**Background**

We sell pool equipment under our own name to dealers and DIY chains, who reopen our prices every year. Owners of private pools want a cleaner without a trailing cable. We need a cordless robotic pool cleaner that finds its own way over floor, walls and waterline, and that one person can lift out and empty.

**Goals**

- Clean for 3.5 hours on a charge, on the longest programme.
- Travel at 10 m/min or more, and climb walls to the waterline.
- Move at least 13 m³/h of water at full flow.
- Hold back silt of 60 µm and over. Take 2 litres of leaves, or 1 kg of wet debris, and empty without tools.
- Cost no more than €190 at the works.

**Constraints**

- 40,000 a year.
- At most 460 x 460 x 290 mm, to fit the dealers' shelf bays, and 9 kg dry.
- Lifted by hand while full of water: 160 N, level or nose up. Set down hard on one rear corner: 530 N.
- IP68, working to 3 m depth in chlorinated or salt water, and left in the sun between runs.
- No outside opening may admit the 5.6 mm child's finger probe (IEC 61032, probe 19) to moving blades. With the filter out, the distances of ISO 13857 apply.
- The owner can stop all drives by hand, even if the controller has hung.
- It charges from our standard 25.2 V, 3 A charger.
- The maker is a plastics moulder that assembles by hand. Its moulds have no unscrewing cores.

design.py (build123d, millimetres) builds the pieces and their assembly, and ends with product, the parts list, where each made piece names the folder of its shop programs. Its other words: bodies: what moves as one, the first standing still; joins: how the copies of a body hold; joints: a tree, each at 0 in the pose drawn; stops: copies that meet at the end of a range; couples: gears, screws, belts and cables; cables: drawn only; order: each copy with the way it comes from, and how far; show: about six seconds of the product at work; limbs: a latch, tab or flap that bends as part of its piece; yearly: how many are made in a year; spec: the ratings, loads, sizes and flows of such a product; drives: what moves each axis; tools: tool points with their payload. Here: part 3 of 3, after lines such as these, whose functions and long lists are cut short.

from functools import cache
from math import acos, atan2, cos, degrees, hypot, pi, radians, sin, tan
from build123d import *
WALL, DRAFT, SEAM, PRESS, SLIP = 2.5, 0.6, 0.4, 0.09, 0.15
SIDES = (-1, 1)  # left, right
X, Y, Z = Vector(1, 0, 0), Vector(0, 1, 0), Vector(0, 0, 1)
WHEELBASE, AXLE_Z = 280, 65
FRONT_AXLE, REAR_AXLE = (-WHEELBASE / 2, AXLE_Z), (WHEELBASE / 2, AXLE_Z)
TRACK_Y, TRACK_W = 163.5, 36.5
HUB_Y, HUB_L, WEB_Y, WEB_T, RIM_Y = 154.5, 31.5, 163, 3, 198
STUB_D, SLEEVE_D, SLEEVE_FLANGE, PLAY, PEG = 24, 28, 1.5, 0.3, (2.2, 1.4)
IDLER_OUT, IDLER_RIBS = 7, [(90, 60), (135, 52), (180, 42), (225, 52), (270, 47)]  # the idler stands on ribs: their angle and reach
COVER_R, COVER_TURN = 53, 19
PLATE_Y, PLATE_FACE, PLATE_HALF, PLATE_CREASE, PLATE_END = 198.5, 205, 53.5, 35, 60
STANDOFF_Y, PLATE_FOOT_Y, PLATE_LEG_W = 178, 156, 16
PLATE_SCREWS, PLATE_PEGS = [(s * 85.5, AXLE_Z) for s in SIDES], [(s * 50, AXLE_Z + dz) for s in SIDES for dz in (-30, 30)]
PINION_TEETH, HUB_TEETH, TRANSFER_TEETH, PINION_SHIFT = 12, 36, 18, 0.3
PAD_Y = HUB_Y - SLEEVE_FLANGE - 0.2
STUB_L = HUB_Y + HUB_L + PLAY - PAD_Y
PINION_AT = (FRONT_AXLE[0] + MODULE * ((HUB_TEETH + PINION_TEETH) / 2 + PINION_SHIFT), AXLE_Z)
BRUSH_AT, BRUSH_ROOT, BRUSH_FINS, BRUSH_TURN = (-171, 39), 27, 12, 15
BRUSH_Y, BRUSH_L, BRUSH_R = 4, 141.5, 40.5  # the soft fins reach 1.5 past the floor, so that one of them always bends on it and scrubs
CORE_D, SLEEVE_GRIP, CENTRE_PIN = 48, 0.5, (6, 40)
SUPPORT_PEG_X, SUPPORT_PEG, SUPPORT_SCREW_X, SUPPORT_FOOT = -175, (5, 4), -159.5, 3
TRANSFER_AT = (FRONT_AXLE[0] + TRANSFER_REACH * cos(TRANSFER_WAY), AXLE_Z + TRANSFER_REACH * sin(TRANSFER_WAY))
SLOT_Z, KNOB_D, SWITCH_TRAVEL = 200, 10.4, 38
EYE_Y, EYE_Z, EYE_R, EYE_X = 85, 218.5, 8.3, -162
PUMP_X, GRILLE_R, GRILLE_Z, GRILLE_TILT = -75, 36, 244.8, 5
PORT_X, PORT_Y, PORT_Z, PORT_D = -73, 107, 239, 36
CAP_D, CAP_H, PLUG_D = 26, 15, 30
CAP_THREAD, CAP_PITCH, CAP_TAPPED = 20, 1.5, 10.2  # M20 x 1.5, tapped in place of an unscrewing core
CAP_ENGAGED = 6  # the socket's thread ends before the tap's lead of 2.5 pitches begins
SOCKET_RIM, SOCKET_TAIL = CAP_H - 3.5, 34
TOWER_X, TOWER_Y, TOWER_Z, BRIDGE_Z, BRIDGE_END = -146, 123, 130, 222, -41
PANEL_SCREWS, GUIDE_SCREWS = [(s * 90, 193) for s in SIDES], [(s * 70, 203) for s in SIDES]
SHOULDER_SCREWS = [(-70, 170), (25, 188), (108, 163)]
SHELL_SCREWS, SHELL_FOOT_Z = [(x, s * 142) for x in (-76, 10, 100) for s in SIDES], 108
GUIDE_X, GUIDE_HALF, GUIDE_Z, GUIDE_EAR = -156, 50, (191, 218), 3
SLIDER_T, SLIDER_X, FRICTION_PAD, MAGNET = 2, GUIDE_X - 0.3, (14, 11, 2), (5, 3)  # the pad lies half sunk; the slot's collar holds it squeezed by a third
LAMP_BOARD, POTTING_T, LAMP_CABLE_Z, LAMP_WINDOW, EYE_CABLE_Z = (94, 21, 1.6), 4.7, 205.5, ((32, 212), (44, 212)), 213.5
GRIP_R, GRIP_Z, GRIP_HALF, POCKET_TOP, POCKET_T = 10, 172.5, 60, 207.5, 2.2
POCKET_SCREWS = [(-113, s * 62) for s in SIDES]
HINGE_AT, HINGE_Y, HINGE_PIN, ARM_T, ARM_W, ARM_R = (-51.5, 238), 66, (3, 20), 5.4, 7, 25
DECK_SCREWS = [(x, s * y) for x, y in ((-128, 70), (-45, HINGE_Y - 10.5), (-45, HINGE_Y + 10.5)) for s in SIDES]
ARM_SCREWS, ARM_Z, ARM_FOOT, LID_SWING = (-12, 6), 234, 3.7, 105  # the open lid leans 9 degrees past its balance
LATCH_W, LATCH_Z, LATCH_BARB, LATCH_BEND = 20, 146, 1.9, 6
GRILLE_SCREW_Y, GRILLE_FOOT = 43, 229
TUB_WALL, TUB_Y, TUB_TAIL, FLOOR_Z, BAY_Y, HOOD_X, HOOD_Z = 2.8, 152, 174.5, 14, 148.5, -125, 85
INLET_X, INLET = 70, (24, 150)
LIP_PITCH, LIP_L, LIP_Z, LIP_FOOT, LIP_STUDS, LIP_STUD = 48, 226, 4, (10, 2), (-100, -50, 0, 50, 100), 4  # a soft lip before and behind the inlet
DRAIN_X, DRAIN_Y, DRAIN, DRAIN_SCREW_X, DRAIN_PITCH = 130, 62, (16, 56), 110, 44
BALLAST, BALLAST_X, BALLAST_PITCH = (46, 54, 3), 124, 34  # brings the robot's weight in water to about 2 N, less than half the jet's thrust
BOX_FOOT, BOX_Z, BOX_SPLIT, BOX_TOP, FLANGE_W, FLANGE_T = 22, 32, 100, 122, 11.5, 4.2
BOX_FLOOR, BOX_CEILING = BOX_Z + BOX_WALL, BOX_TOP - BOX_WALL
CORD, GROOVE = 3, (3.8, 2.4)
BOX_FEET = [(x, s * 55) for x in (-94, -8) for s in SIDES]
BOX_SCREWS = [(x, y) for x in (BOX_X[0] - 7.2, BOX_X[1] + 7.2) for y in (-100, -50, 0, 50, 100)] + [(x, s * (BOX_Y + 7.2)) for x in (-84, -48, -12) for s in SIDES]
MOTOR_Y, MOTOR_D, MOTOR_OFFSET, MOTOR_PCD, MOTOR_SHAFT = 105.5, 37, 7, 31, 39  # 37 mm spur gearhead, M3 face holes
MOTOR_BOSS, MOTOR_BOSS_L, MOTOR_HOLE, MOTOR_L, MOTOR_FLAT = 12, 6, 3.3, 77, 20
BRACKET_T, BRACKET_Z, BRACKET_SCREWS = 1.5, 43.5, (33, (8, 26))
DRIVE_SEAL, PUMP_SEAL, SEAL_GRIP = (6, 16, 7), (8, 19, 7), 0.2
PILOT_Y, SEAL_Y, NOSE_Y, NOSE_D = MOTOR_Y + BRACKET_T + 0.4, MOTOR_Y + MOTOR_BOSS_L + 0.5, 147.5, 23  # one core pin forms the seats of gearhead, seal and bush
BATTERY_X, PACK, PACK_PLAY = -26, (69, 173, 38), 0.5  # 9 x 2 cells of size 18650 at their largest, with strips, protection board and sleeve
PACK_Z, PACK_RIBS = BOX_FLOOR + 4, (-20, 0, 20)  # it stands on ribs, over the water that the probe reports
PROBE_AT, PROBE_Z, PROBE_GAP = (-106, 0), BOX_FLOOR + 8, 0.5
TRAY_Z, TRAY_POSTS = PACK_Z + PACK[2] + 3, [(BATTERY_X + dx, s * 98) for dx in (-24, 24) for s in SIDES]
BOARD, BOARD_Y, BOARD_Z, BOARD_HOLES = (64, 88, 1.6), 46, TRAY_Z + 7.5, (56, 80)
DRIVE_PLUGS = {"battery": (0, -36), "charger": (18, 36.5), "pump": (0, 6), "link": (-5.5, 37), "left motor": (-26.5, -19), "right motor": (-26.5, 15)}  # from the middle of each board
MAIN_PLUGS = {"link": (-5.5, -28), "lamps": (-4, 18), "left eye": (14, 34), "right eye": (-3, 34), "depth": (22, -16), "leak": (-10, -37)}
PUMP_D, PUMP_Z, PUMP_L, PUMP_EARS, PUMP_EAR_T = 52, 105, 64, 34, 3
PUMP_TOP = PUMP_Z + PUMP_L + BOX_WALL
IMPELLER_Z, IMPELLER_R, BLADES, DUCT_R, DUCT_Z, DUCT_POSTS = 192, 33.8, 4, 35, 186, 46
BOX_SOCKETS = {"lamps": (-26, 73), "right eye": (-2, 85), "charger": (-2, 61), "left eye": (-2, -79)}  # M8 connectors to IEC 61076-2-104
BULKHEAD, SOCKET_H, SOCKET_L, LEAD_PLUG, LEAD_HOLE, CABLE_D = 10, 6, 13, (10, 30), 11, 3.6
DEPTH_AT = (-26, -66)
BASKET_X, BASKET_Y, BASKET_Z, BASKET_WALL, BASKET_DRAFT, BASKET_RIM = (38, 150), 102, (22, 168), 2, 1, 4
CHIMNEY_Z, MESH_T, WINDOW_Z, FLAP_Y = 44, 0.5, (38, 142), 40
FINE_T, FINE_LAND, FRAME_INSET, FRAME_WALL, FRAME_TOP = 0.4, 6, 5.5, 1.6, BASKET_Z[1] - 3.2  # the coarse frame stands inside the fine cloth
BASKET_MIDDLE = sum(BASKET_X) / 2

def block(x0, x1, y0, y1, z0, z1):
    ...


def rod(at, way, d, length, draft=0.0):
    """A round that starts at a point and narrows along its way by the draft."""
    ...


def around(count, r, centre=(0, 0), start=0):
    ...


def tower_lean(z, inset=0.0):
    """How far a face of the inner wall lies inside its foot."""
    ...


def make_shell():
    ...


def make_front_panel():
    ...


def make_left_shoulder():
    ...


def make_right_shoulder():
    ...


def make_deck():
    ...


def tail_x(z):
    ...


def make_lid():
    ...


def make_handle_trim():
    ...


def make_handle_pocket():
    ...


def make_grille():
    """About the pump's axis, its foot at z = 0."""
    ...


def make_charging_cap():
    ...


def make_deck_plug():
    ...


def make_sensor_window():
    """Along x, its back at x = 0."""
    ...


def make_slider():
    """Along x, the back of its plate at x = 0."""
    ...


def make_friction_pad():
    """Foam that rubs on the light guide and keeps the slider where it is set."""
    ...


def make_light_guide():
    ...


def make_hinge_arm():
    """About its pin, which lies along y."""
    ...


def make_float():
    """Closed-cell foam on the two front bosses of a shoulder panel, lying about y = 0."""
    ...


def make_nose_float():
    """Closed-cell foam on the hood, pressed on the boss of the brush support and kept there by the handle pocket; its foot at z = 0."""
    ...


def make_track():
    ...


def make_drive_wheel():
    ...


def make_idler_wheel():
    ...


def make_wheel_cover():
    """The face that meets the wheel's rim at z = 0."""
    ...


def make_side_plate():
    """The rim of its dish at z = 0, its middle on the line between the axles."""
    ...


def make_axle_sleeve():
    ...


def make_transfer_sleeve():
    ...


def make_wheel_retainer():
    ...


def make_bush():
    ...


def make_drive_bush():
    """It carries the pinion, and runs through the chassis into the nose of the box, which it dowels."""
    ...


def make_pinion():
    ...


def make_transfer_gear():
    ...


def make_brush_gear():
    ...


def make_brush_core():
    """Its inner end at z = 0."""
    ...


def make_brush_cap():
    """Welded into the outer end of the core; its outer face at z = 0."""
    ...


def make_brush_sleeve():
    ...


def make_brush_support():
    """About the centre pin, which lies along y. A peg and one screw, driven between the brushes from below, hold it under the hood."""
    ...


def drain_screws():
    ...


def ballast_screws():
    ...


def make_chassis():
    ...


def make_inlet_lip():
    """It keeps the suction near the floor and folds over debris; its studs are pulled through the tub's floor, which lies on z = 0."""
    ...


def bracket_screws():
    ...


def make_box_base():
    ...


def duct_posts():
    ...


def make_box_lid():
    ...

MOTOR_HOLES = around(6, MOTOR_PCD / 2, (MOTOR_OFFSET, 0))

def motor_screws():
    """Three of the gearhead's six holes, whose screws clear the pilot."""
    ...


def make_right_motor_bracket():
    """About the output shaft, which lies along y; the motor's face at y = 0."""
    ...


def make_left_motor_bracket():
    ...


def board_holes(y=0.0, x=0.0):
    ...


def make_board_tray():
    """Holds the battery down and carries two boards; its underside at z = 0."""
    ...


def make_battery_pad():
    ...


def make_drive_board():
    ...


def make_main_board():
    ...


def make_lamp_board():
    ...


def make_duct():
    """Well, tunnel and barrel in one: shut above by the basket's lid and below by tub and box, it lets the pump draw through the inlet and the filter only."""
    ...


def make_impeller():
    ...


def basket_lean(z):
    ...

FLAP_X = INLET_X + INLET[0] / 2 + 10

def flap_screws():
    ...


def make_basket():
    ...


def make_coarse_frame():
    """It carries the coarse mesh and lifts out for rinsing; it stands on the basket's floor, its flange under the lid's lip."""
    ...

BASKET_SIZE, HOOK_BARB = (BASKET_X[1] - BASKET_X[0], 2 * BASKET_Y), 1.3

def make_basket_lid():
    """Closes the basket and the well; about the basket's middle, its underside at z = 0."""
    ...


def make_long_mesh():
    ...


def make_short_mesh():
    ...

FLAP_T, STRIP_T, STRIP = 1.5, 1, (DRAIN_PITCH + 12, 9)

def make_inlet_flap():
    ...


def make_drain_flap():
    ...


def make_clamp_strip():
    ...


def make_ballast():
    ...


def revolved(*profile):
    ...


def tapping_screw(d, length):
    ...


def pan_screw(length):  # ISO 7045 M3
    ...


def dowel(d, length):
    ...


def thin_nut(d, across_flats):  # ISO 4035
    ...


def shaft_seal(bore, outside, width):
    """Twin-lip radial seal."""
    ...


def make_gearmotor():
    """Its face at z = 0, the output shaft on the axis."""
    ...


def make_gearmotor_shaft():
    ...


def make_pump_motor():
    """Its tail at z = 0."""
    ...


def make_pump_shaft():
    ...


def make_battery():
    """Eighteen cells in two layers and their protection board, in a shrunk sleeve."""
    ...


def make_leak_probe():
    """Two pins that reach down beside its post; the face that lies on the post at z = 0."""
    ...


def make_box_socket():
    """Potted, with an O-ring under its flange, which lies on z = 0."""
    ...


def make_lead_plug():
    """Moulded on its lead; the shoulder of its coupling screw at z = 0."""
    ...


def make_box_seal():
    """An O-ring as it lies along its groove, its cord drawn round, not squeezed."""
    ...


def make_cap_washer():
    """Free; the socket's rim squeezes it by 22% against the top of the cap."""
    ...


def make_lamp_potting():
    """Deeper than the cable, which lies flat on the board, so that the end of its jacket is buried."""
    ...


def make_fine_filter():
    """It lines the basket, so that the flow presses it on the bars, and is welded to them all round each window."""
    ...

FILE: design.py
def make_charging_socket():
    """Two keyed pins; M16 x 1.5 in the deck, M20 x 1.5 for the cap. Its back is potted and moulded over its lead."""
    with BuildPart() as socket:
        add(revolved((0, -SOCKET_TAIL), (CABLE_D / 2 + 1, -SOCKET_TAIL), (6.5, -24), (6.5, -14), (8, -14), (8, 0), (17.6, 0), (17.6, 1.2), (16.5, 2), (CAP_THREAD / 2, 2),
                     (CAP_THREAD / 2, 2 + CAP_ENGAGED), (8.9, 2 + CAP_ENGAGED), (8.9, SOCKET_RIM), (6.5, SOCKET_RIM), (6.5, 2), (0, 2)))
        add([rod((0, y, 2), Z, 2, 7) for y in (-2.8, 2.8)] + [block(5.2, 7, -1, 1, 2, SOCKET_RIM)])
        add([rod((x, y, 0), Z, 2.4, 2) for x, y in around(24, 17.6)], mode=Mode.SUBTRACT)
    return socket.part


def make_depth_sensor():
    return revolved((0, -13), (5, -13), (5, 0), (9, 0), (9, 6), (8, 7), (2, 7), (2, 4), (0, 4))


def make_infrared_sensor():
    return revolved((0, 0), (6, 0), (6, 11), (4, 11), (3, 12.5), (0, 13))


# ---- Where the copies stand


def on_side(s, at, y, angle=0.0):
    """On the left or right side: z outward, x turned up by angle."""
    return Plane((at[0], s * y, at[1]), (cos(radians(angle)), 0, sin(radians(angle))), Y * s).location


def seat(at, way=Z):
    """For a screw whose head looks that way."""
    return Plane(at, z_dir=way).location


def meshed(angle, teeth, at, other_teeth, other_at):
    """The angle at which a gear meshes with one that stands at angle."""
    way = degrees(atan2(other_at[1] - at[1], other_at[0] - at[0]))
    return way + 180 + ((way - angle) * teeth + 180) / other_teeth


WHEEL_TURN = 30
PINION_TURN = meshed(WHEEL_TURN, HUB_TEETH, FRONT_AXLE, PINION_TEETH, PINION_AT)
TRANSFER_TURN = meshed(WHEEL_TURN, HUB_TEETH, FRONT_AXLE, TRANSFER_TEETH, TRANSFER_AT)
BRUSH_GEAR_TURN = meshed(TRANSFER_TURN, TRANSFER_TEETH, TRANSFER_AT, PINION_TEETH, BRUSH_AT)
AXLES = [(s, at, out) for s in SIDES for at, out in ((FRONT_AXLE, 0), (REAR_AXLE, IDLER_OUT))]
STUB_END = PAD_Y + STUB_L
SIGNAL_SOCKETS = [at for name, at in BOX_SOCKETS.items() if name != "charger"]
MESH_Z, SLIDER_Y = sum(WINDOW_Z) / 2, SWITCH_TRAVEL / 2
EYE_BACK = TOWER_X + tower_lean(EYE_Z - EYE_R) - 0.1
LAMP_BOARD_AT = Plane((GUIDE_X + 4 + LAMP_BOARD[2], 0, sum(GUIDE_Z) / 2), -Y, -X).location


def mesh_place(way, reach):
    """On the inside of the coarse frame's wall that looks that way."""
    lean = radians(BASKET_DRAFT)
    return Plane(Vector(BASKET_MIDDLE, 0, MESH_Z) + way * (reach - FRAME_INSET - FRAME_WALL - basket_lean(MESH_Z)), Z.cross(way), Z * sin(lean) - way * cos(lean)).location


if __name__ == "__main__":
    track, drive_wheel, idler, cover, side_plate = make_track(), make_drive_wheel(), make_idler_wheel(), make_wheel_cover(), make_side_plate()
    axle_sleeve, transfer_sleeve, retainer, brush_bush, drive_bush = make_axle_sleeve(), make_transfer_sleeve(), make_wheel_retainer(), make_bush(), make_drive_bush()
    pinion, transfer_gear, brush_gear = make_pinion(), make_transfer_gear(), make_brush_gear()
    brush_core, brush_cap, brush_sleeve = make_brush_core(), make_brush_cap(), make_brush_sleeve()
    gearmotor, gearmotor_shaft, drive_seal = make_gearmotor(), make_gearmotor_shaft(), shaft_seal(*DRIVE_SEAL)
    window, eye, arm, hinge_pin, foam = make_sensor_window(), make_infrared_sensor(), make_hinge_arm(), dowel(*HINGE_PIN), make_float()
    drain_flap, strip, long_mesh, short_mesh = make_drain_flap(), make_clamp_strip(), make_long_mesh(), make_short_mesh()
    inlet_lip, box_socket, lead_plug, bulkhead_nut = make_inlet_lip(), make_box_socket(), make_lead_plug(), thin_nut(BULKHEAD, 16)
    assembly = Compound(children=[
        Location() * make_chassis(),  # Chassis-1
        Location() * make_shell(),  # Shell-1
        Location() * make_front_panel(),  # Front panel-1
        Location() * make_left_shoulder(),  # Left shoulder-1
        Location() * make_right_shoulder(),  # Right shoulder-1
        Location() * make_deck(),  # Deck-1
        Location() * make_lid(),  # Lid-1
        Location() * make_handle_trim(),  # Handle trim-1
        Location() * make_handle_pocket(),  # Handle pocket-1
        Pos(PUMP_X, 0, GRILLE_FOOT) * make_grille(),  # Grille-1
        Pos(PORT_X, PORT_Y, PORT_Z) * make_charging_socket(),  # Charging socket-1
        Pos(PORT_X, PORT_Y, PORT_Z - WALL - 8) * thin_nut(16, 24),  # Socket nut-1
        Pos(PORT_X, PORT_Y, PORT_Z + 2) * make_charging_cap(),  # Charging cap-1
        Pos(PORT_X, PORT_Y, PORT_Z + CAP_H - 4.4) * make_cap_washer(),  # Cap washer-1
        Pos(PORT_X, -PORT_Y, PORT_Z) * make_deck_plug(),  # Deck plug-1
        *[Pos(EYE_BACK, s * EYE_Y, EYE_Z) * window for s in SIDES],  # Sensor window
        *[seat((EYE_BACK - 1, s * EYE_Y, EYE_Z - 0.8), -X) * eye for s in SIDES],  # Infrared sensor
        Pos(SLIDER_X, SLIDER_Y, SLOT_Z) * make_slider(),  # Slider-1
        seat((SLIDER_X - FRICTION_PAD[2] / 2, SLIDER_Y, SLOT_Z), -X) * revolved((0, 0), (MAGNET[0] / 2, 0), (MAGNET[0] / 2, MAGNET[1]), (0, MAGNET[1])),  # Magnet-1
        Plane((SLIDER_X - FRICTION_PAD[2] / 2, SLIDER_Y, SLOT_Z), Y, X).location * make_friction_pad(),  # Friction pad-1
        Location() * make_light_guide(),  # Light guide-1
        LAMP_BOARD_AT * make_lamp_board(),  # Lamp board-1
        LAMP_BOARD_AT * Rot(180, 0, 0) * make_lamp_potting(),  # Lamp potting-1
        *[Pos(HINGE_AT[0], s * HINGE_Y, HINGE_AT[1]) * arm for s in SIDES],  # Hinge arm
        *[on_side(s, HINGE_AT, HINGE_Y - HINGE_PIN[1] / 2) * hinge_pin for s in SIDES],  # Hinge pin
        *[Pos(0, s * (TOWER_Y + 10), 0) * foam for s in SIDES],  # Float
        Pos(SUPPORT_SCREW_X, 0, HOOD_Z + TUB_WALL) * make_nose_float(),  # Nose float-1
        *[on_side(s, (0, AXLE_Z), TRACK_Y) * track for s in SIDES],  # Track
        *[on_side(s, FRONT_AXLE, HUB_Y, WHEEL_TURN) * drive_wheel for s in SIDES],  # Drive wheel
        *[on_side(s, REAR_AXLE, HUB_Y, WHEEL_TURN) * idler for s in SIDES],  # Idler wheel
        *[on_side(s, at, RIM_Y, COVER_TURN) * cover for s, at, _ in AXLES],  # Wheel cover
        *[on_side(s, at, PAD_Y + out) * axle_sleeve for s, at, out in AXLES],  # Axle sleeve
        *[on_side(s, at, STUB_END + out) * retainer for s, at, out in AXLES],  # Wheel retainer
        *[on_side(s, (0, AXLE_Z), PLATE_Y) * side_plate for s in SIDES],  # Side plate
        *[on_side(s, BRUSH_AT, PAD_Y) * brush_bush for s in SIDES],  # Bush
        *[on_side(s, PINION_AT, PAD_Y) * drive_bush for s in SIDES],  # Drive bush
        *[on_side(s, PINION_AT, HUB_Y, PINION_TURN) * pinion for s in SIDES],  # Pinion
        *[on_side(s, TRANSFER_AT, PAD_Y) * transfer_sleeve for s in SIDES],  # Transfer sleeve
        *[on_side(s, TRANSFER_AT, HUB_Y, TRANSFER_TURN) * transfer_gear for s in SIDES],  # Transfer gear
        *[on_side(s, BRUSH_AT, HUB_Y, BRUSH_GEAR_TURN) * brush_gear for s in SIDES],  # Brush gear
        *[on_side(s, BRUSH_AT, BRUSH_Y) * brush_core for s in SIDES],  # Brush core
        *[on_side(s, BRUSH_AT, BRUSH_Y) * brush_sleeve for s in SIDES],  # Brush sleeve

        *[on_side(s, BRUSH_AT, BRUSH_Y + BRUSH_L, BRUSH_GEAR_TURN) * brush_cap for s in SIDES],  # Brush cap
        Pos(BRUSH_AT[0], 0, BRUSH_AT[1]) * make_brush_support(),  # Brush support-1
        on_side(1, BRUSH_AT, -CENTRE_PIN[1] / 2) * dowel(*CENTRE_PIN),  # Centre pin-1
        Location() * make_box_base(),  # Box base-1
        Location() * make_box_lid(),  # Box lid-1
        Pos(0, 0, BOX_SPLIT - GROOVE[1] / 2) * make_box_seal(),  # Box seal-1
        *[on_side(s, PINION_AT, SEAL_Y) * drive_seal for s in SIDES],  # Drive seal
        *[on_side(s, PINION_AT, MOTOR_Y) * gearmotor for s in SIDES],  # Gearmotor
        *[on_side(s, PINION_AT, MOTOR_Y, PINION_TURN) * gearmotor_shaft for s in SIDES],  # Gearmotor shaft
        Pos(PINION_AT[0], -MOTOR_Y, AXLE_Z) * make_left_motor_bracket(),  # Left motor bracket-1
        Pos(PINION_AT[0], MOTOR_Y, AXLE_Z) * make_right_motor_bracket(),  # Right motor bracket-1
        Pos(*PROBE_AT, PROBE_Z) * make_leak_probe(),  # Leak probe-1
        Pos(BATTERY_X, 0, PACK_Z) * make_battery(),  # Battery-1
        Pos(BATTERY_X, 0, TRAY_Z - 3.5) * make_battery_pad(),  # Battery pad-1
        Pos(BATTERY_X, 0, TRAY_Z) * make_board_tray(),  # Board tray-1
        Pos(BATTERY_X, -BOARD_Y, BOARD_Z) * make_drive_board(),  # Drive board-1
        Pos(BATTERY_X, BOARD_Y, BOARD_Z) * make_main_board(),  # Main board-1
        Pos(PUMP_X, 0, PUMP_Z) * make_pump_motor(),  # Pump motor-1
        Pos(PUMP_X, 0, PUMP_Z) * make_pump_shaft(),  # Pump shaft-1
        Pos(PUMP_X, 0, PUMP_TOP) * shaft_seal(*PUMP_SEAL),  # Pump seal-1
        Pos(PUMP_X, 0, IMPELLER_Z) * make_impeller(),  # Impeller-1
        Location() * make_duct(),  # Duct-1
        *[Pos(*at, BOX_TOP) * box_socket for at in SIGNAL_SOCKETS],  # Signal socket
        Pos(*BOX_SOCKETS["charger"], BOX_TOP) * box_socket,  # Power socket-1
        *[Pos(*at, BOX_CEILING - BULKHEAD / 2) * bulkhead_nut for at in BOX_SOCKETS.values()],  # Bulkhead nut
        *[Pos(*at, BOX_TOP + SOCKET_H) * lead_plug for at in SIGNAL_SOCKETS],  # Signal plug
        Pos(*BOX_SOCKETS["charger"], BOX_TOP + SOCKET_H) * lead_plug,  # Power plug-1
        Pos(*DEPTH_AT, BOX_TOP) * make_depth_sensor(),  # Depth sensor-1
        Pos(*DEPTH_AT, BOX_CEILING - BULKHEAD / 2) * bulkhead_nut,  # Sensor nut-1
        Pos(BALLAST_X, 0, FLOOR_Z - BALLAST[2]) * make_ballast(),  # Ballast-1
        *[Pos(INLET_X + s * LIP_PITCH / 2, 0, FLOOR_Z) * inlet_lip for s in SIDES],  # Inlet lip
        *[Pos(DRAIN_SCREW_X, s * DRAIN_Y, FLOOR_Z - FLAP_T) * drain_flap for s in SIDES],  # Drain flap
        *[Pos(DRAIN_SCREW_X, s * DRAIN_Y, FLOOR_Z - FLAP_T - STRIP_T) * Rot(0, 0, 90) * strip for s in SIDES],  # Clamp strip
        *[Pos(FLAP_X, s * FLAP_Y, CHIMNEY_Z + FLAP_T) * Rot(0, 0, 90) * strip for s in SIDES],  # Clamp strip
        Location() * make_basket(),  # Basket-1
        Pos(BASKET_MIDDLE, 0, BASKET_Z[1]) * make_basket_lid(),  # Basket lid-1
        Location() * make_coarse_frame(),  # Coarse frame-1
        *[mesh_place(X * s, BASKET_SIZE[0] / 2) * long_mesh for s in SIDES],  # Long mesh
        *[mesh_place(Y * s, BASKET_Y) * short_mesh for s in SIDES],  # Short mesh
        Location() * make_fine_filter(),  # Fine filter-1
        Pos(FLAP_X, 0, CHIMNEY_Z) * make_inlet_flap(),  # Inlet flap-1
        *[seat((x, y, SHELL_FOOT_Z - TUB_WALL), -Z) * tapping_screw(4.2, 13) for x, y in SHELL_SCREWS],  # Shell screw
        *[seat((TOWER_X + tower_lean(z, WALL), y, z), X) * tapping_screw(3.5, 13) for y, z in PANEL_SCREWS],  # Front screw
        *[seat((TOWER_X + tower_lean(z, WALL), y, z), X) * tapping_screw(3.5, 13) for y, z in GUIDE_SCREWS],  # Guide screw
        *[seat((x, y, POCKET_TOP - POCKET_T), -Z) * tapping_screw(3.5, 13) for x, y in POCKET_SCREWS],  # Pocket screw
        *[seat((x, s * (TOWER_Y - tower_lean(z, WALL)), z), Y * -s) * tapping_screw(3.5, 13) for s in SIDES for x, z in SHOULDER_SCREWS],  # Shoulder screw
        *[seat((x, y, BRIDGE_Z - WALL), -Z) * tapping_screw(3.5, 13) for x, y in DECK_SCREWS],  # Deck screw
        *[seat((PUMP_X, s * GRILLE_SCREW_Y, GRILLE_FOOT), -Z) * tapping_screw(2.9, 9.5) for s in SIDES],  # Grille screw
        *[seat((x, s * HINGE_Y, ARM_Z - ARM_FOOT), -Z) * tapping_screw(2.9, 9.5) for s in SIDES for x in ARM_SCREWS],  # Arm screw
        *[on_side(s, at, STUB_END + out + 2.8) * tapping_screw(4.2, 19) for s, at, out in AXLES],  # Wheel screw
        *[on_side(s, at, PLATE_FOOT_Y + WALL) * tapping_screw(3.5, 9.5) for s in SIDES for at in PLATE_SCREWS],  # Plate screw
        *[on_side(s, PINION_AT, HUB_Y + 1) * pan_screw(20) for s in SIDES],  # Pinion screw
        *[on_side(s, BRUSH_AT, HUB_Y + 1) * tapping_screw(3.5, 32) for s in SIDES],  # Brush screw
        seat((SUPPORT_SCREW_X, 0, HOOD_Z - SUPPORT_FOOT), -Z) * tapping_screw(3.5, 13),  # Support screw-1
        *[seat((x, y, BOX_FOOT - TUB_WALL), -Z) * tapping_screw(4.2, 13) for x, y in BOX_FEET],  # Foot screw
        *[seat((x, y, BOX_SPLIT + FLANGE_T)) * tapping_screw(3.5, 16) for x, y in BOX_SCREWS],  # Box screw
        *[seat((PINION_AT[0] + x, s * (MOTOR_Y + BRACKET_T), AXLE_Z + z), Y * s) * pan_screw(6) for s in SIDES for x, z in motor_screws()],  # Motor screw
        *[seat((x, y, BRACKET_Z + BRACKET_T)) * tapping_screw(3.5, 9.5) for x, y in bracket_screws()],  # Bracket screw
        *[seat((x, y, TRAY_Z + WALL)) * tapping_screw(3.5, 13) for x, y in TRAY_POSTS],  # Tray screw
        *[seat((x, y, BOARD_Z + BOARD[2])) * tapping_screw(2.9, 9.5) for s in SIDES for x, y in board_holes(s * BOARD_Y, BATTERY_X)],  # Board screw
        *[seat((x, y, PUMP_Z), -Z) * tapping_screw(3.5, 13) for x, y in around(4, PUMP_EARS, (PUMP_X, 0))],  # Pump screw
        seat((PUMP_X, 0, IMPELLER_Z + 15)) * pan_screw(10),  # Impeller screw-1
        *[seat((x, y, DUCT_Z + WALL)) * tapping_screw(3.5, 13) for x, y in duct_posts()],  # Duct screw
        seat((*PROBE_AT, PROBE_Z + 3)) * tapping_screw(3.5, 9.5),  # Probe screw-1
        *[seat((x, y, FLOOR_Z - BALLAST[2]), -Z) * tapping_screw(2.9, 9.5) for x, y in ballast_screws()],  # Ballast screw
        *[seat((x, y, FLOOR_Z - FLAP_T - STRIP_T), -Z) * tapping_screw(2.9, 9.5) for x, y in drain_screws()],  # Drain screw
        *[seat((x, y, CHIMNEY_Z + FLAP_T + STRIP_T)) * tapping_screw(2.9, 9.5) for x, y in flap_screws()],  # Flap screw
    ])


# ---- The product


def made(name, material, finish, **more):
    return {name: {"folder": name.lower().replace(" ", "_"), "material": material, "finish": finish, **more}}


def copies(name, *numbers):
    """Copies by their numbers, or the first so many."""
    return [f"{name}-{k}" for k in (numbers if len(numbers) > 1 else range(1, numbers[0] + 1))]


def put(names, way=None, travel=40, **more):
    return {"put": [names] if isinstance(names, str) else names, **({"from": list(way), "travel": travel} if way else {}), **more}


def group(name, *steps):
    return {"group": name, "steps": list(steps)}


def thread(male, d, pitch, start, end):
    return {"male": male, "d": d, "pitch": pitch, "from": list(start), "to": list(end)}


def hinge(name, moves, at, axis=(0, -1, 0), **more):
    return {"name": name, "type": "hinge", "on": "frame", "moves": moves, "at": list(at), "axis": list(axis), **more}


def cable(d, *points, finish="black rubber"):
    """A lead on the frame; a point may be followed by its direction."""
    return {"d": d, "finish": finish, "through": [["frame", list(p[:3]), *([list(p[3])] if len(p) > 3 else [])] for p in points]}


GREY, MID_GREY, BLACK, GLOSS, BLUE, WHITE = ("#3b3c43 plastic", "#5a5c64 plastic", "#1c1c20 plastic", "#232428 plastic", "#2b93d1 plastic", "#e8e6de plastic")
HANDS = [(1, "left", -1), (2, "right", 1)]
UP, DOWN, AHEAD, ASTERN = (0, 0, 1), (0, 0, -1), (-1, 0, 0), (1, 0, 0)
GEARMOTOR = "DC gear motor 37 mm 24 V 8 W, 50:1, 135 rpm, 0.55 N m, with Hall encoder"
PUMP_MOTOR = "brushless DC motor 52 mm 24 V 50 W, 2650 rpm, 0.18 N m, with built-in driver"
SCREWS = {"Shell": "4.2x13", "Front": "3.5x13", "Guide": "3.5x13", "Pocket": "3.5x13", "Shoulder": "3.5x13", "Deck": "3.5x13", "Grille": "2.9x9.5", "Arm": "2.9x9.5", "Wheel": "4.2x19", "Plate": "3.5x9.5", "Brush": "3.5x32",
          "Support": "3.5x13", "Foot": "4.2x13", "Box": "3.5x16", "Bracket": "3.5x9.5", "Tray": "3.5x13", "Board": "2.9x9.5", "Pump": "3.5x13", "Duct": "3.5x13", "Probe": "3.5x9.5", "Ballast": "2.9x9.5", "Drain": "2.9x9.5", "Flap": "2.9x9.5"}
CONNECTORS = {"Signal": "5 pins, B-coded, 3 A", "Power": "4 pins, A-coded, 4 A"}
A4 = {"material": "stainless steel 316", "finish": "stainless steel"}

PIECES = {
    **made("Chassis", "ASA", BLACK), **made("Shell", "ASA", GREY), **made("Front panel", "ASA", GREY), **made("Left shoulder", "ASA", MID_GREY), **made("Right shoulder", "ASA", MID_GREY),
    **made("Deck", "ASA", GLOSS), **made("Lid", "ASA", GLOSS), **made("Handle trim", "ASA", BLUE), **made("Handle pocket", "ASA", BLACK), **made("Grille", "ASA", BLUE),
    **made("Charging cap", "ASA", BLACK, threads=[thread(False, CAP_THREAD, CAP_PITCH, (0, 0, 0), (0, 0, CAP_TAPPED))]), **made("Deck plug", "PP", BLACK), **made("Sensor window", "PC", "#121216 plastic"),
    **made("Slider", "ASA", BLACK), **made("Friction pad", "foam", "#303030 foam"), **made("Light guide", "PC", "#e6e8ff plastic"), **made("Hinge arm", "PA6-GF30", BLACK),
    **made("Float", "foam", "#26262a foam"), **made("Nose float", "foam", "#26262a foam"),
    **made("Track", "TPU", "#26262a rubber"), **made("Drive wheel", "acetal (POM)", BLACK), **made("Idler wheel", "acetal (POM)", BLACK), **made("Wheel cover", "ASA", "#303136 plastic"),
    **made("Axle sleeve", "HDPE", WHITE), **made("Transfer sleeve", "HDPE", WHITE), **made("Wheel retainer", "PBT-GF30", WHITE), **made("Side plate", "ASA", GLOSS), **made("Bush", "HDPE", WHITE), **made("Drive bush", "HDPE", WHITE),
    **made("Pinion", "acetal (POM)", WHITE), **made("Transfer gear", "acetal (POM)", WHITE), **made("Brush gear", "acetal (POM)", WHITE),
    **made("Brush core", "ABS", BLACK), **made("Brush cap", "ABS", BLACK), **made("Brush sleeve", "TPE", "#17171b rubber"), **made("Brush support", "PA6-GF30", BLACK),
    **made("Box base", "PC-ABS", "#2c2d31 plastic"), **made("Box lid", "PC-ABS", "#2c2d31 plastic"), **made("Board tray", "ABS V0", "#8c8e92 plastic"), **made("Battery pad", "foam", "#303030 foam"),
    **made("Left motor bracket", "galvanised steel DX51D", "zinc steel"), **made("Right motor bracket", "galvanised steel DX51D", "zinc steel"),
    **made("Drive board", "FR4", "green"), **made("Main board", "FR4", "green"), **made("Lamp board", "FR4", "green"),
    **made("Impeller", "PA6-GF30", BLACK), **made("Duct", "ABS", BLUE), **made("Inlet lip", "silicone", "#2a2a2e rubber"),
    **made("Ballast", "stainless steel 316", "stainless steel"), **made("Clamp strip", "stainless steel 316", "stainless steel"),
    **made("Drain flap", "silicone", "#2a2a2e rubber"), **made("Inlet flap", "silicone", "#4aa3b5 rubber"), **made("Basket", "PP", WHITE), **made("Basket lid", "PP", WHITE), **made("Coarse frame", "PP", WHITE),
    **made("Long mesh", "fabric", "#c9ccd0 fabric"), **made("Short mesh", "fabric", "#c9ccd0 fabric"),
    "Fine filter": {"bought": "polyester filter mesh sleeve, 50 um, with welded seam", "material": "fabric", "finish": "#f0f0ec fabric", "grams": 25},
    "Gearmotor": {"bought": GEARMOTOR, "finish": "zinc steel", "grams": 280, "threads": [thread(False, 3, 0.5, (x, y, 0), (x, y, -6)) for x, y in MOTOR_HOLES]},
    "Gearmotor shaft": {"bought": GEARMOTOR, **A4, "grams": 11, "threads": [thread(False, 3, 0.5, (0, 0, MOTOR_SHAFT), (0, 0, MOTOR_SHAFT - 10))]},
    "Pump motor": {"bought": PUMP_MOTOR, "finish": "aluminium", "grams": 540},
    "Pump shaft": {"bought": PUMP_MOTOR, **A4, "grams": 34, "threads": [thread(False, 3, 0.5, (0, 0, IMPELLER_Z - PUMP_Z + 11.8), (0, 0, IMPELLER_Z - PUMP_Z + 2.8))]},
    "Battery": {"bought": "lithium-ion battery pack 6S3P 18650, 21.6 V 7.8 Ah, with thermistor, and a protection board that stops charging outside 0 to 45 C", "finish": "#2a5db0 plastic", "grams": 900},
    "Drive seal": {"bought": "twin-lip shaft seal 6 x 16 x 7 NBR", "material": "rubber NBR", "finish": "black rubber", "grams": 2},
    "Pump seal": {"bought": "twin-lip shaft seal 8 x 19 x 7 NBR", "material": "rubber NBR", "finish": "black rubber", "grams": 3},
    "Box seal": {"bought": "O-ring 222 x 3 silicone", "material": "silicone", "finish": "#c8502c rubber", "grams": 6},
    "Cap washer": {"bought": "flat silicone washer 18.5 x 10 x 4", "material": "silicone", "finish": "#c8502c rubber", "grams": 1},
    "Magnet": {"bought": "MAGNET 5x3"},
    "Lamp potting": {"bought": "epoxy potting resin", "material": "resin", "finish": BLACK, "grams": 11},
    "Charging socket": {"bought": "waterproof 2-pin panel socket IP68, 30 V 5 A, with gasket, potted back and moulded-on lead", "finish": BLACK, "grams": 18, "threads": [thread(True, 16, 1.5, (0, 0, 0), (0, 0, -14)), thread(True, CAP_THREAD, CAP_PITCH, (0, 0, 2 + CAP_ENGAGED), (0, 0, 2))]},
    "Socket nut": {"bought": "ISO4035 M16x1.5", **A4},
    "Depth sensor": {"bought": "pressure sensor 2 bar, 3.3 V I2C, M10 bulkhead with O-ring", **A4, "grams": 14, "threads": [thread(True, 10, 1, (0, 0, 0), (0, 0, -13))]},
    "Sensor nut": {"bought": "ISO4035 M10x1", **A4}, "Bulkhead nut": {"bought": "ISO4035 M10x1", **A4},
    **{f"{job} socket": {"bought": f"M8 bulkhead socket IP68, {pins}, potted, with O-ring and leads", **A4, "grams": 8, "threads": [thread(True, BULKHEAD, 1, (0, 0, 0), (0, 0, -SOCKET_L)), thread(False, 8, 1, (0, 0, SOCKET_H), (0, 0, 0.5))]}
       for job, pins in CONNECTORS.items()},
    **{f"{job} plug": {"bought": f"M8 cable plug IP68, {pins}, moulded on its lead", "finish": BLACK, "grams": 6, "threads": [thread(True, 8, 1, (0, 0, 0), (0, 0, -5))]} for job, pins in CONNECTORS.items()},
    "Leak probe": {"bought": "water leak sensor with two gold-plated pins", "finish": BLACK, "grams": 2},
    "Infrared sensor": {"bought": "potted infrared proximity sensor 12 mm, 3.3 V", "finish": BLACK, "grams": 4},
    "Hinge pin": {"bought": "centre-knurled pin 3 x 20", **A4, "grams": 1.1}, "Centre pin": {"bought": "centre-knurled pin 6 x 40", **A4, "grams": 9},
    **{f"{job} screw": {"bought": f"ISO7045 M3x{length} with locking patch", **A4} for job, length in (("Pinion", 20), ("Motor", 6), ("Impeller", 10))},
    **{f"{job} screw": {"bought": f"TAPPING {size}", **A4} for job, size in SCREWS.items()},
}

BASKET_COPIES = ["Basket-1", "Basket lid-1", "Coarse frame-1", *copies("Long mesh", 2), *copies("Short mesh", 2), "Fine filter-1", "Inlet flap-1", *copies("Clamp strip", 3, 4), *copies("Flap screw", 4)]
BODIES = {"frame": ["Chassis-1"], "impeller": ["Impeller-1", "Pump shaft-1", "Impeller screw-1"], "slider": ["Slider-1", "Magnet-1", "Friction pad-1"], "cap": ["Charging cap-1", "Cap washer-1"],
          "lid": ["Lid-1", *copies("Hinge arm", 2), *copies("Hinge pin", 2), *copies("Arm screw", 4)], "basket": BASKET_COPIES}
JOINS = [["Deck plug-1", "Deck-1", "snap"], ["Basket lid-1", "Basket-1", "snap"], ["Centre pin-1", "Brush support-1", "press"], ["Pump seal-1", "Box lid-1", "press"], ["Cap washer-1", "Charging cap-1", "press"],
         ["Magnet-1", "Slider-1", "glue"], ["Friction pad-1", "Slider-1", "glue"], ["Battery pad-1", "Board tray-1", "glue"], ["Lamp potting-1", "Light guide-1", "glue"], ["Lamp potting-1", "Lamp board-1", "glue"],
         *([lip, "Chassis-1", "snap"] for lip in copies("Inlet lip", 2)), ["Fine filter-1", "Basket-1", "weld"], ["Nose float-1", "Chassis-1", "press"],
         *([panel, "Coarse frame-1", "weld"] for panel in copies("Long mesh", 2) + copies("Short mesh", 2))]  # a hot tool melts the frame into the weave
JOINTS = [hinge("impeller", "impeller", (PUMP_X, 0, IMPELLER_Z), UP),
          hinge("lid", "lid", (HINGE_AT[0], 0, HINGE_AT[1]), range=[0, LID_SWING], after={"latch": LATCH_BEND}, holds_by="hand"),  # shut, its latch holds it; open, its weight on the stops
          {"name": "cap", "type": "screw", "on": "frame", "moves": "cap", "at": [PORT_X, PORT_Y, PORT_Z], "axis": list(UP), "pitch": CAP_PITCH, "range": [0, 360 * CAP_ENGAGED / CAP_PITCH], "comes_out": True, "holds_by": ["Cap washer-1", "Charging socket-1"]},
          {"name": "switch", "type": "slide", "on": "frame", "moves": "slider", "at": [GUIDE_X, SLIDER_Y, SLOT_Z], "axis": [0, -1, 0], "range": [0, SWITCH_TRAVEL], "holds_by": ["Friction pad-1", "Light guide-1"]},
          {"name": "basket", "type": "slide", "on": "frame", "moves": "basket", "at": [BASKET_MIDDLE, 0, BASKET_Z[1]], "axis": list(UP), "range": [0, 200], "comes_out": True, "lifts_off": True, "after": {"latch": LATCH_BEND, "lid": LID_SWING}}]
COUPLES = []
DRIVES = [{"joint": "impeller", "by": ["Pump motor-1", "Pump shaft-1"], "rated": 0.18, "peak": 0.4, "speed": 14300, "brake": False}]
MOTOR_STEPS, BRUSH_STEPS, PANEL_STEPS, GEAR_STEPS = [], [], [], []
for n, hand, s in HANDS:
    out, inward, front, rear = (0, s, 0), (0, -s, 0), 2 * n - 1, 2 * n
    axis_at = lambda at: (at[0], s * HUB_Y, at[1])
    BODIES |= {f"{hand} wheel": [f"Drive wheel-{n}", f"Wheel cover-{front}"], f"{hand} idler": [f"Idler wheel-{n}", f"Wheel cover-{rear}"], f"{hand} pinion": [f"Pinion-{n}", f"Gearmotor shaft-{n}", f"Pinion screw-{n}"],
               f"{hand} transfer": [f"Transfer gear-{n}"], f"{hand} brush": [f"Brush {part}-{n}" for part in ("core", "sleeve", "cap", "gear", "screw")]}
    JOINS += [[f"Wheel cover-{front}", f"Drive wheel-{n}", "snap"], [f"Wheel cover-{rear}", f"Idler wheel-{n}", "snap"], [f"Brush cap-{n}", f"Brush core-{n}", "weld"], [f"Brush sleeve-{n}", f"Brush core-{n}", "press"],
              [f"Float-{n}", f"{hand.title()} shoulder-1", "press"], [f"Hinge pin-{n}", f"Hinge arm-{n}", "press"], [f"Drive seal-{n}", "Box base-1", "press"], [f"Infrared sensor-{n}", f"Sensor window-{n}", "glue"]]
    JOINTS += [hinge(f"{hand} drive", f"{hand} wheel", axis_at(FRONT_AXLE)), *(hinge(f"{hand} {part}", f"{hand} {part}", axis_at(at)) for part, at in (("idler", REAR_AXLE), ("pinion", PINION_AT), ("transfer", TRANSFER_AT), ("brush", BRUSH_AT)))]
    COUPLES += [{"follows": f"{hand} pinion", "drive": f"{hand} drive", "ratio": -HUB_TEETH / PINION_TEETH, "between": [f"Pinion-{n}", f"Drive wheel-{n}"]},
                {"follows": f"{hand} transfer", "drive": f"{hand} drive", "ratio": -HUB_TEETH / TRANSFER_TEETH, "between": [f"Transfer gear-{n}", f"Drive wheel-{n}"]},
                {"follows": f"{hand} brush", "drive": f"{hand} transfer", "ratio": -TRANSFER_TEETH / PINION_TEETH, "between": [f"Brush gear-{n}", f"Transfer gear-{n}"]},
                {"follows": f"{hand} idler", "drive": f"{hand} drive", "between": [f"Idler wheel-{n}", f"Drive wheel-{n}"], "belt": f"Track-{n}"}]
    DRIVES.append({"joint": f"{hand} drive", "by": [f"Gearmotor-{n}", f"Gearmotor shaft-{n}"], "rated": 1.45, "peak": 2.8, "speed": 240, "brake": False})
    MOTOR_STEPS += [put(f"Drive seal-{n}", out),
                    group(f"{hand} motor", put([f"Gearmotor-{n}", f"Gearmotor shaft-{n}"]), put(f"{hand.title()} motor bracket-1", out, 50), put(copies("Motor screw", *range(3 * n - 2, 3 * n + 1)), out)),
                    put(f"@{hand} motor", path=[[0, -s * (MOTOR_SHAFT - 1), 0], [0, 0, 90]]), put(copies("Bracket screw", front, rear), UP, 80)]
    BRUSH_STEPS += [group(f"{hand} roller", put(f"Brush core-{n}"), put(f"Brush cap-{n}", out), put(f"Brush sleeve-{n}", inward, 150)), put(f"@{hand} roller", out)]
    PANEL_STEPS += [group(f"{hand} shoulder", put(f"{hand.title()} shoulder-1"), put(f"Float-{n}", inward)), put(f"@{hand} shoulder", out, 70), put(copies("Shoulder screw", *range(3 * n - 2, 3 * n + 1)), inward, 25)]
    GEAR_STEPS += [put(f"Side plate-{n}", out, 60), put(copies("Plate screw", front, rear), out, 60),
                   put([f"Bush-{n}", *copies("Axle sleeve", front, rear), f"Transfer sleeve-{n}"], out, 60), put([f"Pinion-{n}", f"Brush gear-{n}"], out, 60), put([f"Pinion screw-{n}", f"Brush screw-{n}"], out, 60),
                   put(f"Transfer gear-{n}", out, 60), put([f"Drive wheel-{n}", f"Idler wheel-{n}"], out, 60), put(copies("Wheel retainer", front, rear), out), put(copies("Wheel screw", front, rear), out),
                   put(f"Track-{n}", in_place="wound"),  # an endless band, stretched on sideways over the wheels' ridges
                   put(copies("Wheel cover", front, rear), out)]

ORDER = [
    put("Chassis-1"), put("Ballast-1", DOWN), put(copies("Ballast screw", 2), DOWN), put(copies("Drain flap", 2), DOWN), put(copies("Clamp strip", 2), DOWN), put(copies("Drain screw", 4), DOWN), put(copies("Inlet lip", 2), DOWN),
    group("brushes", put("Brush support-1"), put("Centre pin-1", (0, 1, 0)), *BRUSH_STEPS), put("@brushes", DOWN, 100), put("Support screw-1", DOWN, 90),
    group("sealed box", put("Box base-1"), *MOTOR_STEPS, put("Leak probe-1", UP, 80), put("Probe screw-1", UP, 80), put("Battery-1", UP, 90), put("Battery pad-1", UP, 60), put("Board tray-1", UP, 60), put(copies("Tray screw", 4), UP, 60),
          put(["Drive board-1", "Main board-1"], UP), put(copies("Board screw", 8), UP), put("Box seal-1", UP),
          group("box top", put("Box lid-1"), put("Pump seal-1", UP), put(["Pump motor-1", "Pump shaft-1"], DOWN, 120), put(copies("Pump screw", 4), DOWN), put("Depth sensor-1", UP), put("Sensor nut-1", DOWN),
                put([*copies("Signal socket", 3), "Power socket-1"], UP), put(copies("Bulkhead nut", 4), DOWN)),
          put("@box top", UP), put(copies("Box screw", len(BOX_SCREWS)), UP), put("Impeller-1", UP), put("Impeller screw-1", UP)),
    put("@sealed box", UP, 150), *(put(f"Drive bush-{n}", (0, s, 0), 60) for n, _, s in HANDS), put(copies("Foot screw", 4), DOWN), *GEAR_STEPS, put("Duct-1", UP, 200), put(copies("Duct screw", 4), UP, 70), put("Nose float-1", UP, 60),
    group("top", put("Shell-1"), put("Handle trim-1", path=[[20, 0, 0], [0, 0, -130]]),
          group("front", put("Front panel-1"), group("switch", put("Slider-1"), put("Magnet-1", ASTERN, 15), put("Friction pad-1", ASTERN, 15)), put("@switch", ASTERN, 70),
                group("lamps", put("Light guide-1"), put("Lamp board-1", ASTERN, 20), put("Lamp potting-1", in_place="poured")), put("@lamps", ASTERN, 70),
                put(copies("Sensor window", 2), ASTERN, 70), put(copies("Infrared sensor", 2), ASTERN, 70)),
          put("@front", (-1, 0, 0.15), 80), put(copies("Front screw", 2) + copies("Guide screw", 2), ASTERN, 25), *PANEL_STEPS,
          group("hinged lid", put("Lid-1"), *(step for n, _, s in HANDS for step in (group(f"arm {n}", put(f"Hinge arm-{n}"), put(f"Hinge pin-{n}", (0, s, 0))), put(f"@arm {n}", DOWN))), put(copies("Arm screw", 4), DOWN)),
          put("@hinged lid", UP, 60, turn={"at": [HINGE_AT[0], 0, HINGE_AT[1]], "axis": [0, -1, 0], "angle": 20}),
          group("deck", put("Deck-1"), put("Grille-1", DOWN), put(copies("Grille screw", 2), DOWN), put("Charging socket-1", UP), put("Socket nut-1", DOWN), put("Deck plug-1", UP)),
          put("@deck", UP, 60), put(copies("Deck screw", len(DECK_SCREWS)), DOWN, 30), put("Handle pocket-1", DOWN, 160), put(copies("Pocket screw", 2), DOWN, 160)),
    group("basket", put("Basket-1"), put("Inlet flap-1", UP, 140), put(copies("Clamp strip", 3, 4), UP, 140), put(copies("Flap screw", 4), UP, 140),
          put("Fine filter-1", UP, 150),
          group("coarse filter", put("Coarse frame-1"), *(put(f"{kind} mesh-{n}", path=[[-s * 3 * (kind == "Long"), -s * 3 * (kind == "Short"), 0], [0, 0, 150]]) for kind in ("Long", "Short") for n, _, s in HANDS)),
          put("@coarse filter", UP, 150), put("Basket lid-1", UP)),
    put("@basket", UP, 170), put([*copies("Signal plug", 3), "Power plug-1"], UP, 90),  # on the leads of the top, which is held above the chassis meanwhile
    put("@top", UP, 200), put(copies("Shell screw", 6), DOWN, 110),
    group("sealing cap", put("Charging cap-1"), put("Cap washer-1", DOWN, 20)), put("@sealing cap", UP),
]


def plug(board, name, along=0, way=DOWN):
    """Where a lead meets its socket on the drive board (-1) or the main board (1)."""
    x, y = (DRIVE_PLUGS if board < 0 else MAIN_PLUGS)[name]
    return BATTERY_X + x + along, board * BOARD_Y + y, BOARD_Z + BOARD[2], way


def under_socket(name):
    return *BOX_SOCKETS[name], BOX_TOP - SOCKET_L, DOWN


def into_plug(name):
    return [(*BOX_SOCKETS[name], BOX_TOP + SOCKET_H + LEAD_PLUG[1] + dz, DOWN) for dz in (8, 0)]


# Rails:
#   21.6 V, 10 A fuse, from the battery (25.2 V full; 1.5 mm2 leads and thermistor) to the drive board
#   switched 21.6 V, from Q3 of the drive board, whose gate the slider's reed contacts pull by the ON wire; with the slider at off nothing draws from the battery
#   25.2 V 3 A, 5 A fuse, switch Q5 and diode, from the charging socket by the power plug; Q5 conducts only while the controller, woken by the charger, finds the pack at 0 to 45 C and the box dry
#   21.6 V motor rail, 7 A peak, through Q1 of the drive board, which needs both the switched rail and the controller's RUN: the slider stops all drives without the controller
#   5 V 1 A, converter on the drive board, fed by the switched rail or the charger and shut down under 18 V, for the encoders and, by the link, the main board
#   3.3 V 0.5 A, regulator on the main board, for controller, inertial sensor, lamp board, infrared and depth sensors
# Drives and inputs:
#   left and right gear motor: DRV8871 each, limited to 1 A, which is 2.8 N m at the wheel; one five-core lead each, with the Hall encoder, to J3 and J4 of the drive board
#   pump motor: built-in driver, 5 A peak; four-core lead (supply, PWM, tacho) to J5 of the drive board
#   lamps and the slider's Hall switches (I2C) and reed contacts (ON): five-core cable and signal plug to J2 of the main board
#   infrared sensors: three-core cables and signal plugs to J3 and J4; depth sensor: I2C, four-core lead to J5; leak probe: two-core lead to J6
LEFT, RIGHT, MOTOR_X, MOTOR_TAIL = (0, -1, 0), (0, 1, 0), PINION_AT[0] + MOTOR_OFFSET, MOTOR_Y - MOTOR_L + 5
POTTED_X = GUIDE_X + 4 + LAMP_BOARD[2] + CABLE_D / 2
EYE_LOOP = [(-120, EYE_CABLE_Z, ASTERN), (-96, 190, DOWN), (-94, 152, DOWN), (-74, 132, ASTERN), (-54, 152, UP), (-54, 166, UP), (-28, 192, ASTERN)]
CABLES = [
    *(cable(d, (BATTERY_X + dx, -PACK[1] / 2, 60, LEFT), (BATTERY_X + dx, -106, 78, UP), (BATTERY_X + dx, -106, 94, UP), (BATTERY_X + dx, -94, 105, RIGHT), plug(-1, "battery", dx), finish=finish)
      for d, dx, finish in ((2.6, 4, "red rubber"), (1.2, 0, "white rubber"), (2.6, -4, "black rubber"))),
    cable(3, (MOTOR_X, -MOTOR_TAIL, AXLE_Z + 15.5, UP), (-76, -48, 103, (0.8, -0.6, 0)), plug(-1, "left motor")),
    cable(3, (MOTOR_X, MOTOR_TAIL, AXLE_Z + 15.5, UP), (-86, 17, 99, (0.57, -0.82, 0)), (-62, -17, 101, (0.57, -0.82, 0)), plug(-1, "right motor")),
    *(cable(d, plug(-1, "link", dx, UP), (plug(1, "link", dx)[0], 4.5, 102, RIGHT), plug(1, "link", dx), finish=finish) for d, dx, finish in ((1.4, -15, "red rubber"), (1.4, -13, "black rubber"), (4, 2, "grey rubber"))),
    cable(1.6, (PROBE_AT[0] - 7, 0, PROBE_Z + 3, UP), (-100, 2, 72), (-66, 8, 96), (-52, 9, 100, ASTERN), plug(1, "leak")),
    # Each lead of the box's lid lies in a loop over the gear motors, so that the lid is held 120 above the base to plug them in
    cable(3.5, (PUMP_X, -14, PUMP_Z, DOWN), (-92, -18, 91, (-0.9, -0.4, 0)), (-109, -46, 91, LEFT), (-108, -80, 94, LEFT), (-90, -97, 98, ASTERN), (-68, -78, 103, (0.4, 0.9, 0)), (-43, -47, 104, (0.9, 0.4, 0)), plug(-1, "pump")),
    cable(2, (*DEPTH_AT, BOX_TOP - 13, DOWN), (-38, -66, 100, AHEAD), (-85, -67, 88, AHEAD), (-104, -43, 84, RIGHT), (-74, -16, 87, (0.6, 0.8, 0)), (-58, 18, 103, (0.6, 0.8, 0)), (-18, 30, 103, ASTERN), plug(1, "depth")),
    cable(2.4, under_socket("charger"), (-14, 55, 100, (-0.9, -0.4, 0)), (-60, 46, 98, AHEAD), (-96, 46, 92, AHEAD), (-111, 28, 91, LEFT), (-94, 10, 90, ASTERN), (-54, -10, 98, (0.9, -0.3, 0)), (-22, -16, 104, ASTERN), plug(-1, "charger")),
    cable(2.4, under_socket("lamps"), (-38, 73, 100, AHEAD), (-98, 76, 95, AHEAD), (-111, 65, 95, LEFT), (-98, 54, 95, ASTERN), (-44, 64, 102, ASTERN), plug(1, "lamps")),
    cable(2, under_socket("right eye"), (-14, 89, 101, (-0.9, 0.3, 0)), (-96, 101, 93, AHEAD), (-108, 91, 93, LEFT), (-96, 81, 93, ASTERN), (-42, 80, 102, ASTERN), plug(1, "right eye")),
    cable(2, under_socket("left eye"), (-14, -76, 101, (-0.9, 0.3, 0)), (-66, -72, 95, AHEAD), (-95, -39, 97, RIGHT), (-82, 55, 91, RIGHT), (-59, 69, 96, (0.9, 0.3, 0.2)), (-21, 71, 102, (0.9, 0.3, 0)), plug(1, "left eye")),
    # The four leads of the top end in plugs, which pass the shell's holes; each hangs in a loop, so that the top is held 120 above its place to plug them in
    cable(CABLE_D, (PORT_X, PORT_Y, PORT_Z - SOCKET_TAIL, DOWN), (PORT_X, 105, 152, DOWN), (-56, 102, 134, ASTERN), (-39, 99, 152, UP), (-38, 97, 188, UP), (-21, 79, 210, (0.7, -0.7, 0)), (-2, 61, 188, DOWN), *into_plug("charger")),
    cable(CABLE_D, (POTTED_X, 7, LAMP_CABLE_Z, RIGHT), (POTTED_X, 29, 211, RIGHT), (-137, 44, 212, (1, 0.25, 0)), (-118, 48, 212, (1, 0.25, 0)), (-98, 56, 190, DOWN), (-96, 62, 152, DOWN), (-78, 68, 134, ASTERN),
          (-60, 72, 152, UP), (-60, 73, 166, UP), (-43, 73, 183, ASTERN), *into_plug("lamps")),
    *(cable(CABLE_D, (EYE_BACK - 1, s * EYE_Y, EYE_CABLE_Z, ASTERN), *((x, s * EYE_Y, z, way) for x, z, way in EYE_LOOP), *into_plug(f"{hand} eye")) for _, hand, s in HANDS),
    # The tether of the charging cap, a cord whose eye turns on the cap's knob
    cable(1.2, (PORT_X - 3.4, PORT_Y, PORT_Z + CAP_H + 3, AHEAD), (PORT_X - 14, PORT_Y, PORT_Z + CAP_H + 3, AHEAD), (PORT_X - 27, PORT_Y, PORT_Z + 11), (PORT_X - 38, PORT_Y - 10, PORT_Z + 1), (PORT_X - 44, PORT_Y - 34, PORT_Z - 0.5),
          (PORT_X - 24, PORT_Y - 47, PORT_Z + 2), (PORT_X - 2, PORT_Y - 38, PORT_Z + 4), (PORT_X, PORT_Y - 24, PORT_Z + 3.5), (PORT_X, PORT_Y - PORT_D / 2 + 0.5, PORT_Z + 1.5, (0, 0.9, -0.4)), finish="black nylon cord"),
]

product = {
    "name": "Cordless robotic pool cleaner",
    "yearly": 40000,
    "pieces": PIECES,
    "bodies": BODIES,
    "joins": JOINS,
    "joints": JOINTS,
    "stops": [{"joint": "lid", "at": LID_SWING, "between": ["Hinge arm-1", "Deck-1"]}, *({"joint": "switch", "at": at, "between": ["Slider-1", "Front panel-1"]} for at in (0, SWITCH_TRAVEL))],
    "limbs": [{"name": "latch", "of": "Lid-1", "box": [[tail_x(169) - 1, -LATCH_W, LATCH_Z - 10], [190, LATCH_W, 169]], "at": [tail_x(169) + 1.6, 0, 169], "axis": [0, -1, 0], "range": [0, LATCH_BEND]},
              {"name": "inlet flap", "of": "Inlet flap-1", "box": [[-INLET[0] - 15, -INLET[1] / 2 - 5, -1], [-6, INLET[1] / 2 + 5, FLAP_T + 1]], "at": [FLAP_X - 6, 0, CHIMNEY_Z + FLAP_T], "axis": [0, 1, 0], "range": [0, 60]},
              *({"name": f"{hand} drain", "of": f"Drain flap-{n}", "box": [[5, -DRAIN[1] / 2 - 6, -1], [40, DRAIN[1] / 2 + 6, FLAP_T + 1]], "at": [DRAIN_SCREW_X + 5, s * DRAIN_Y, FLOOR_Z - FLAP_T], "axis": [0, 1, 0], "range": [0, 20]} for n, hand, s in HANDS)],
    "couples": COUPLES,
    "drives": DRIVES,
    "tools": [{"on": "Basket-1", "at": [BASKET_MIDDLE, 0, CHIMNEY_Z], "payload_kg": 1}],
    "cables": CABLES,
    "order": ORDER,
    "show": [{"move": {"switch": SWITCH_TRAVEL}, "seconds": 0.5}, {"light": True, "seconds": 0.3},
             {"move": {"left drive": 360, "right drive": 360, "impeller": 1440, "inlet flap": 60}, "seconds": 2, "steady": True},
             {"move": {"left drive": 180, "right drive": 540, "impeller": 2160, "inlet flap": 0}, "seconds": 1, "steady": True},
             {"move": {"latch": LATCH_BEND, "switch": 0}, "seconds": 0.5}, {"move": {"lid": LID_SWING}, "seconds": 1}, {"move": {"basket": 160}, "seconds": 1}],
    "spec": {"grams": 8000, "size": [420, 390, 260], "volts": 21.6, "watts": 48, "ip": 68, "run_hours": 3.5,
             "flows": [{"of": "water", "in": [INLET_X, 0, FLOOR_Z + 1], "out": [PUMP_X + 13, 6, GRILLE_Z - 4], "open": {"inlet flap": 60}}],
             # Lifted full of water, level and then hanging nose up; set down hard on an idler
             "loads": [{"on": "Shell-1", "newtons": 160, "way": list(UP), "at": [TOWER_X + WALL - GRIP_R, 0, GRIP_Z]}, {"on": "Shell-1", "newtons": 160, "way": [-0.87, 0, 0.5], "at": [TOWER_X + WALL, 0, GRIP_Z + GRIP_R / 2]},
                       {"on": "Chassis-1", "newtons": 530, "way": [-0.87, 0, 0.5], "at": [REAR_AXLE[0] + STUB_D / 2 - 1, TRACK_Y + TRACK_W / 2, AXLE_Z - 4]}, *({"joint": f"{hand} drive", "newton_metres": 1.45} for _, hand, _ in HANDS)]},
}
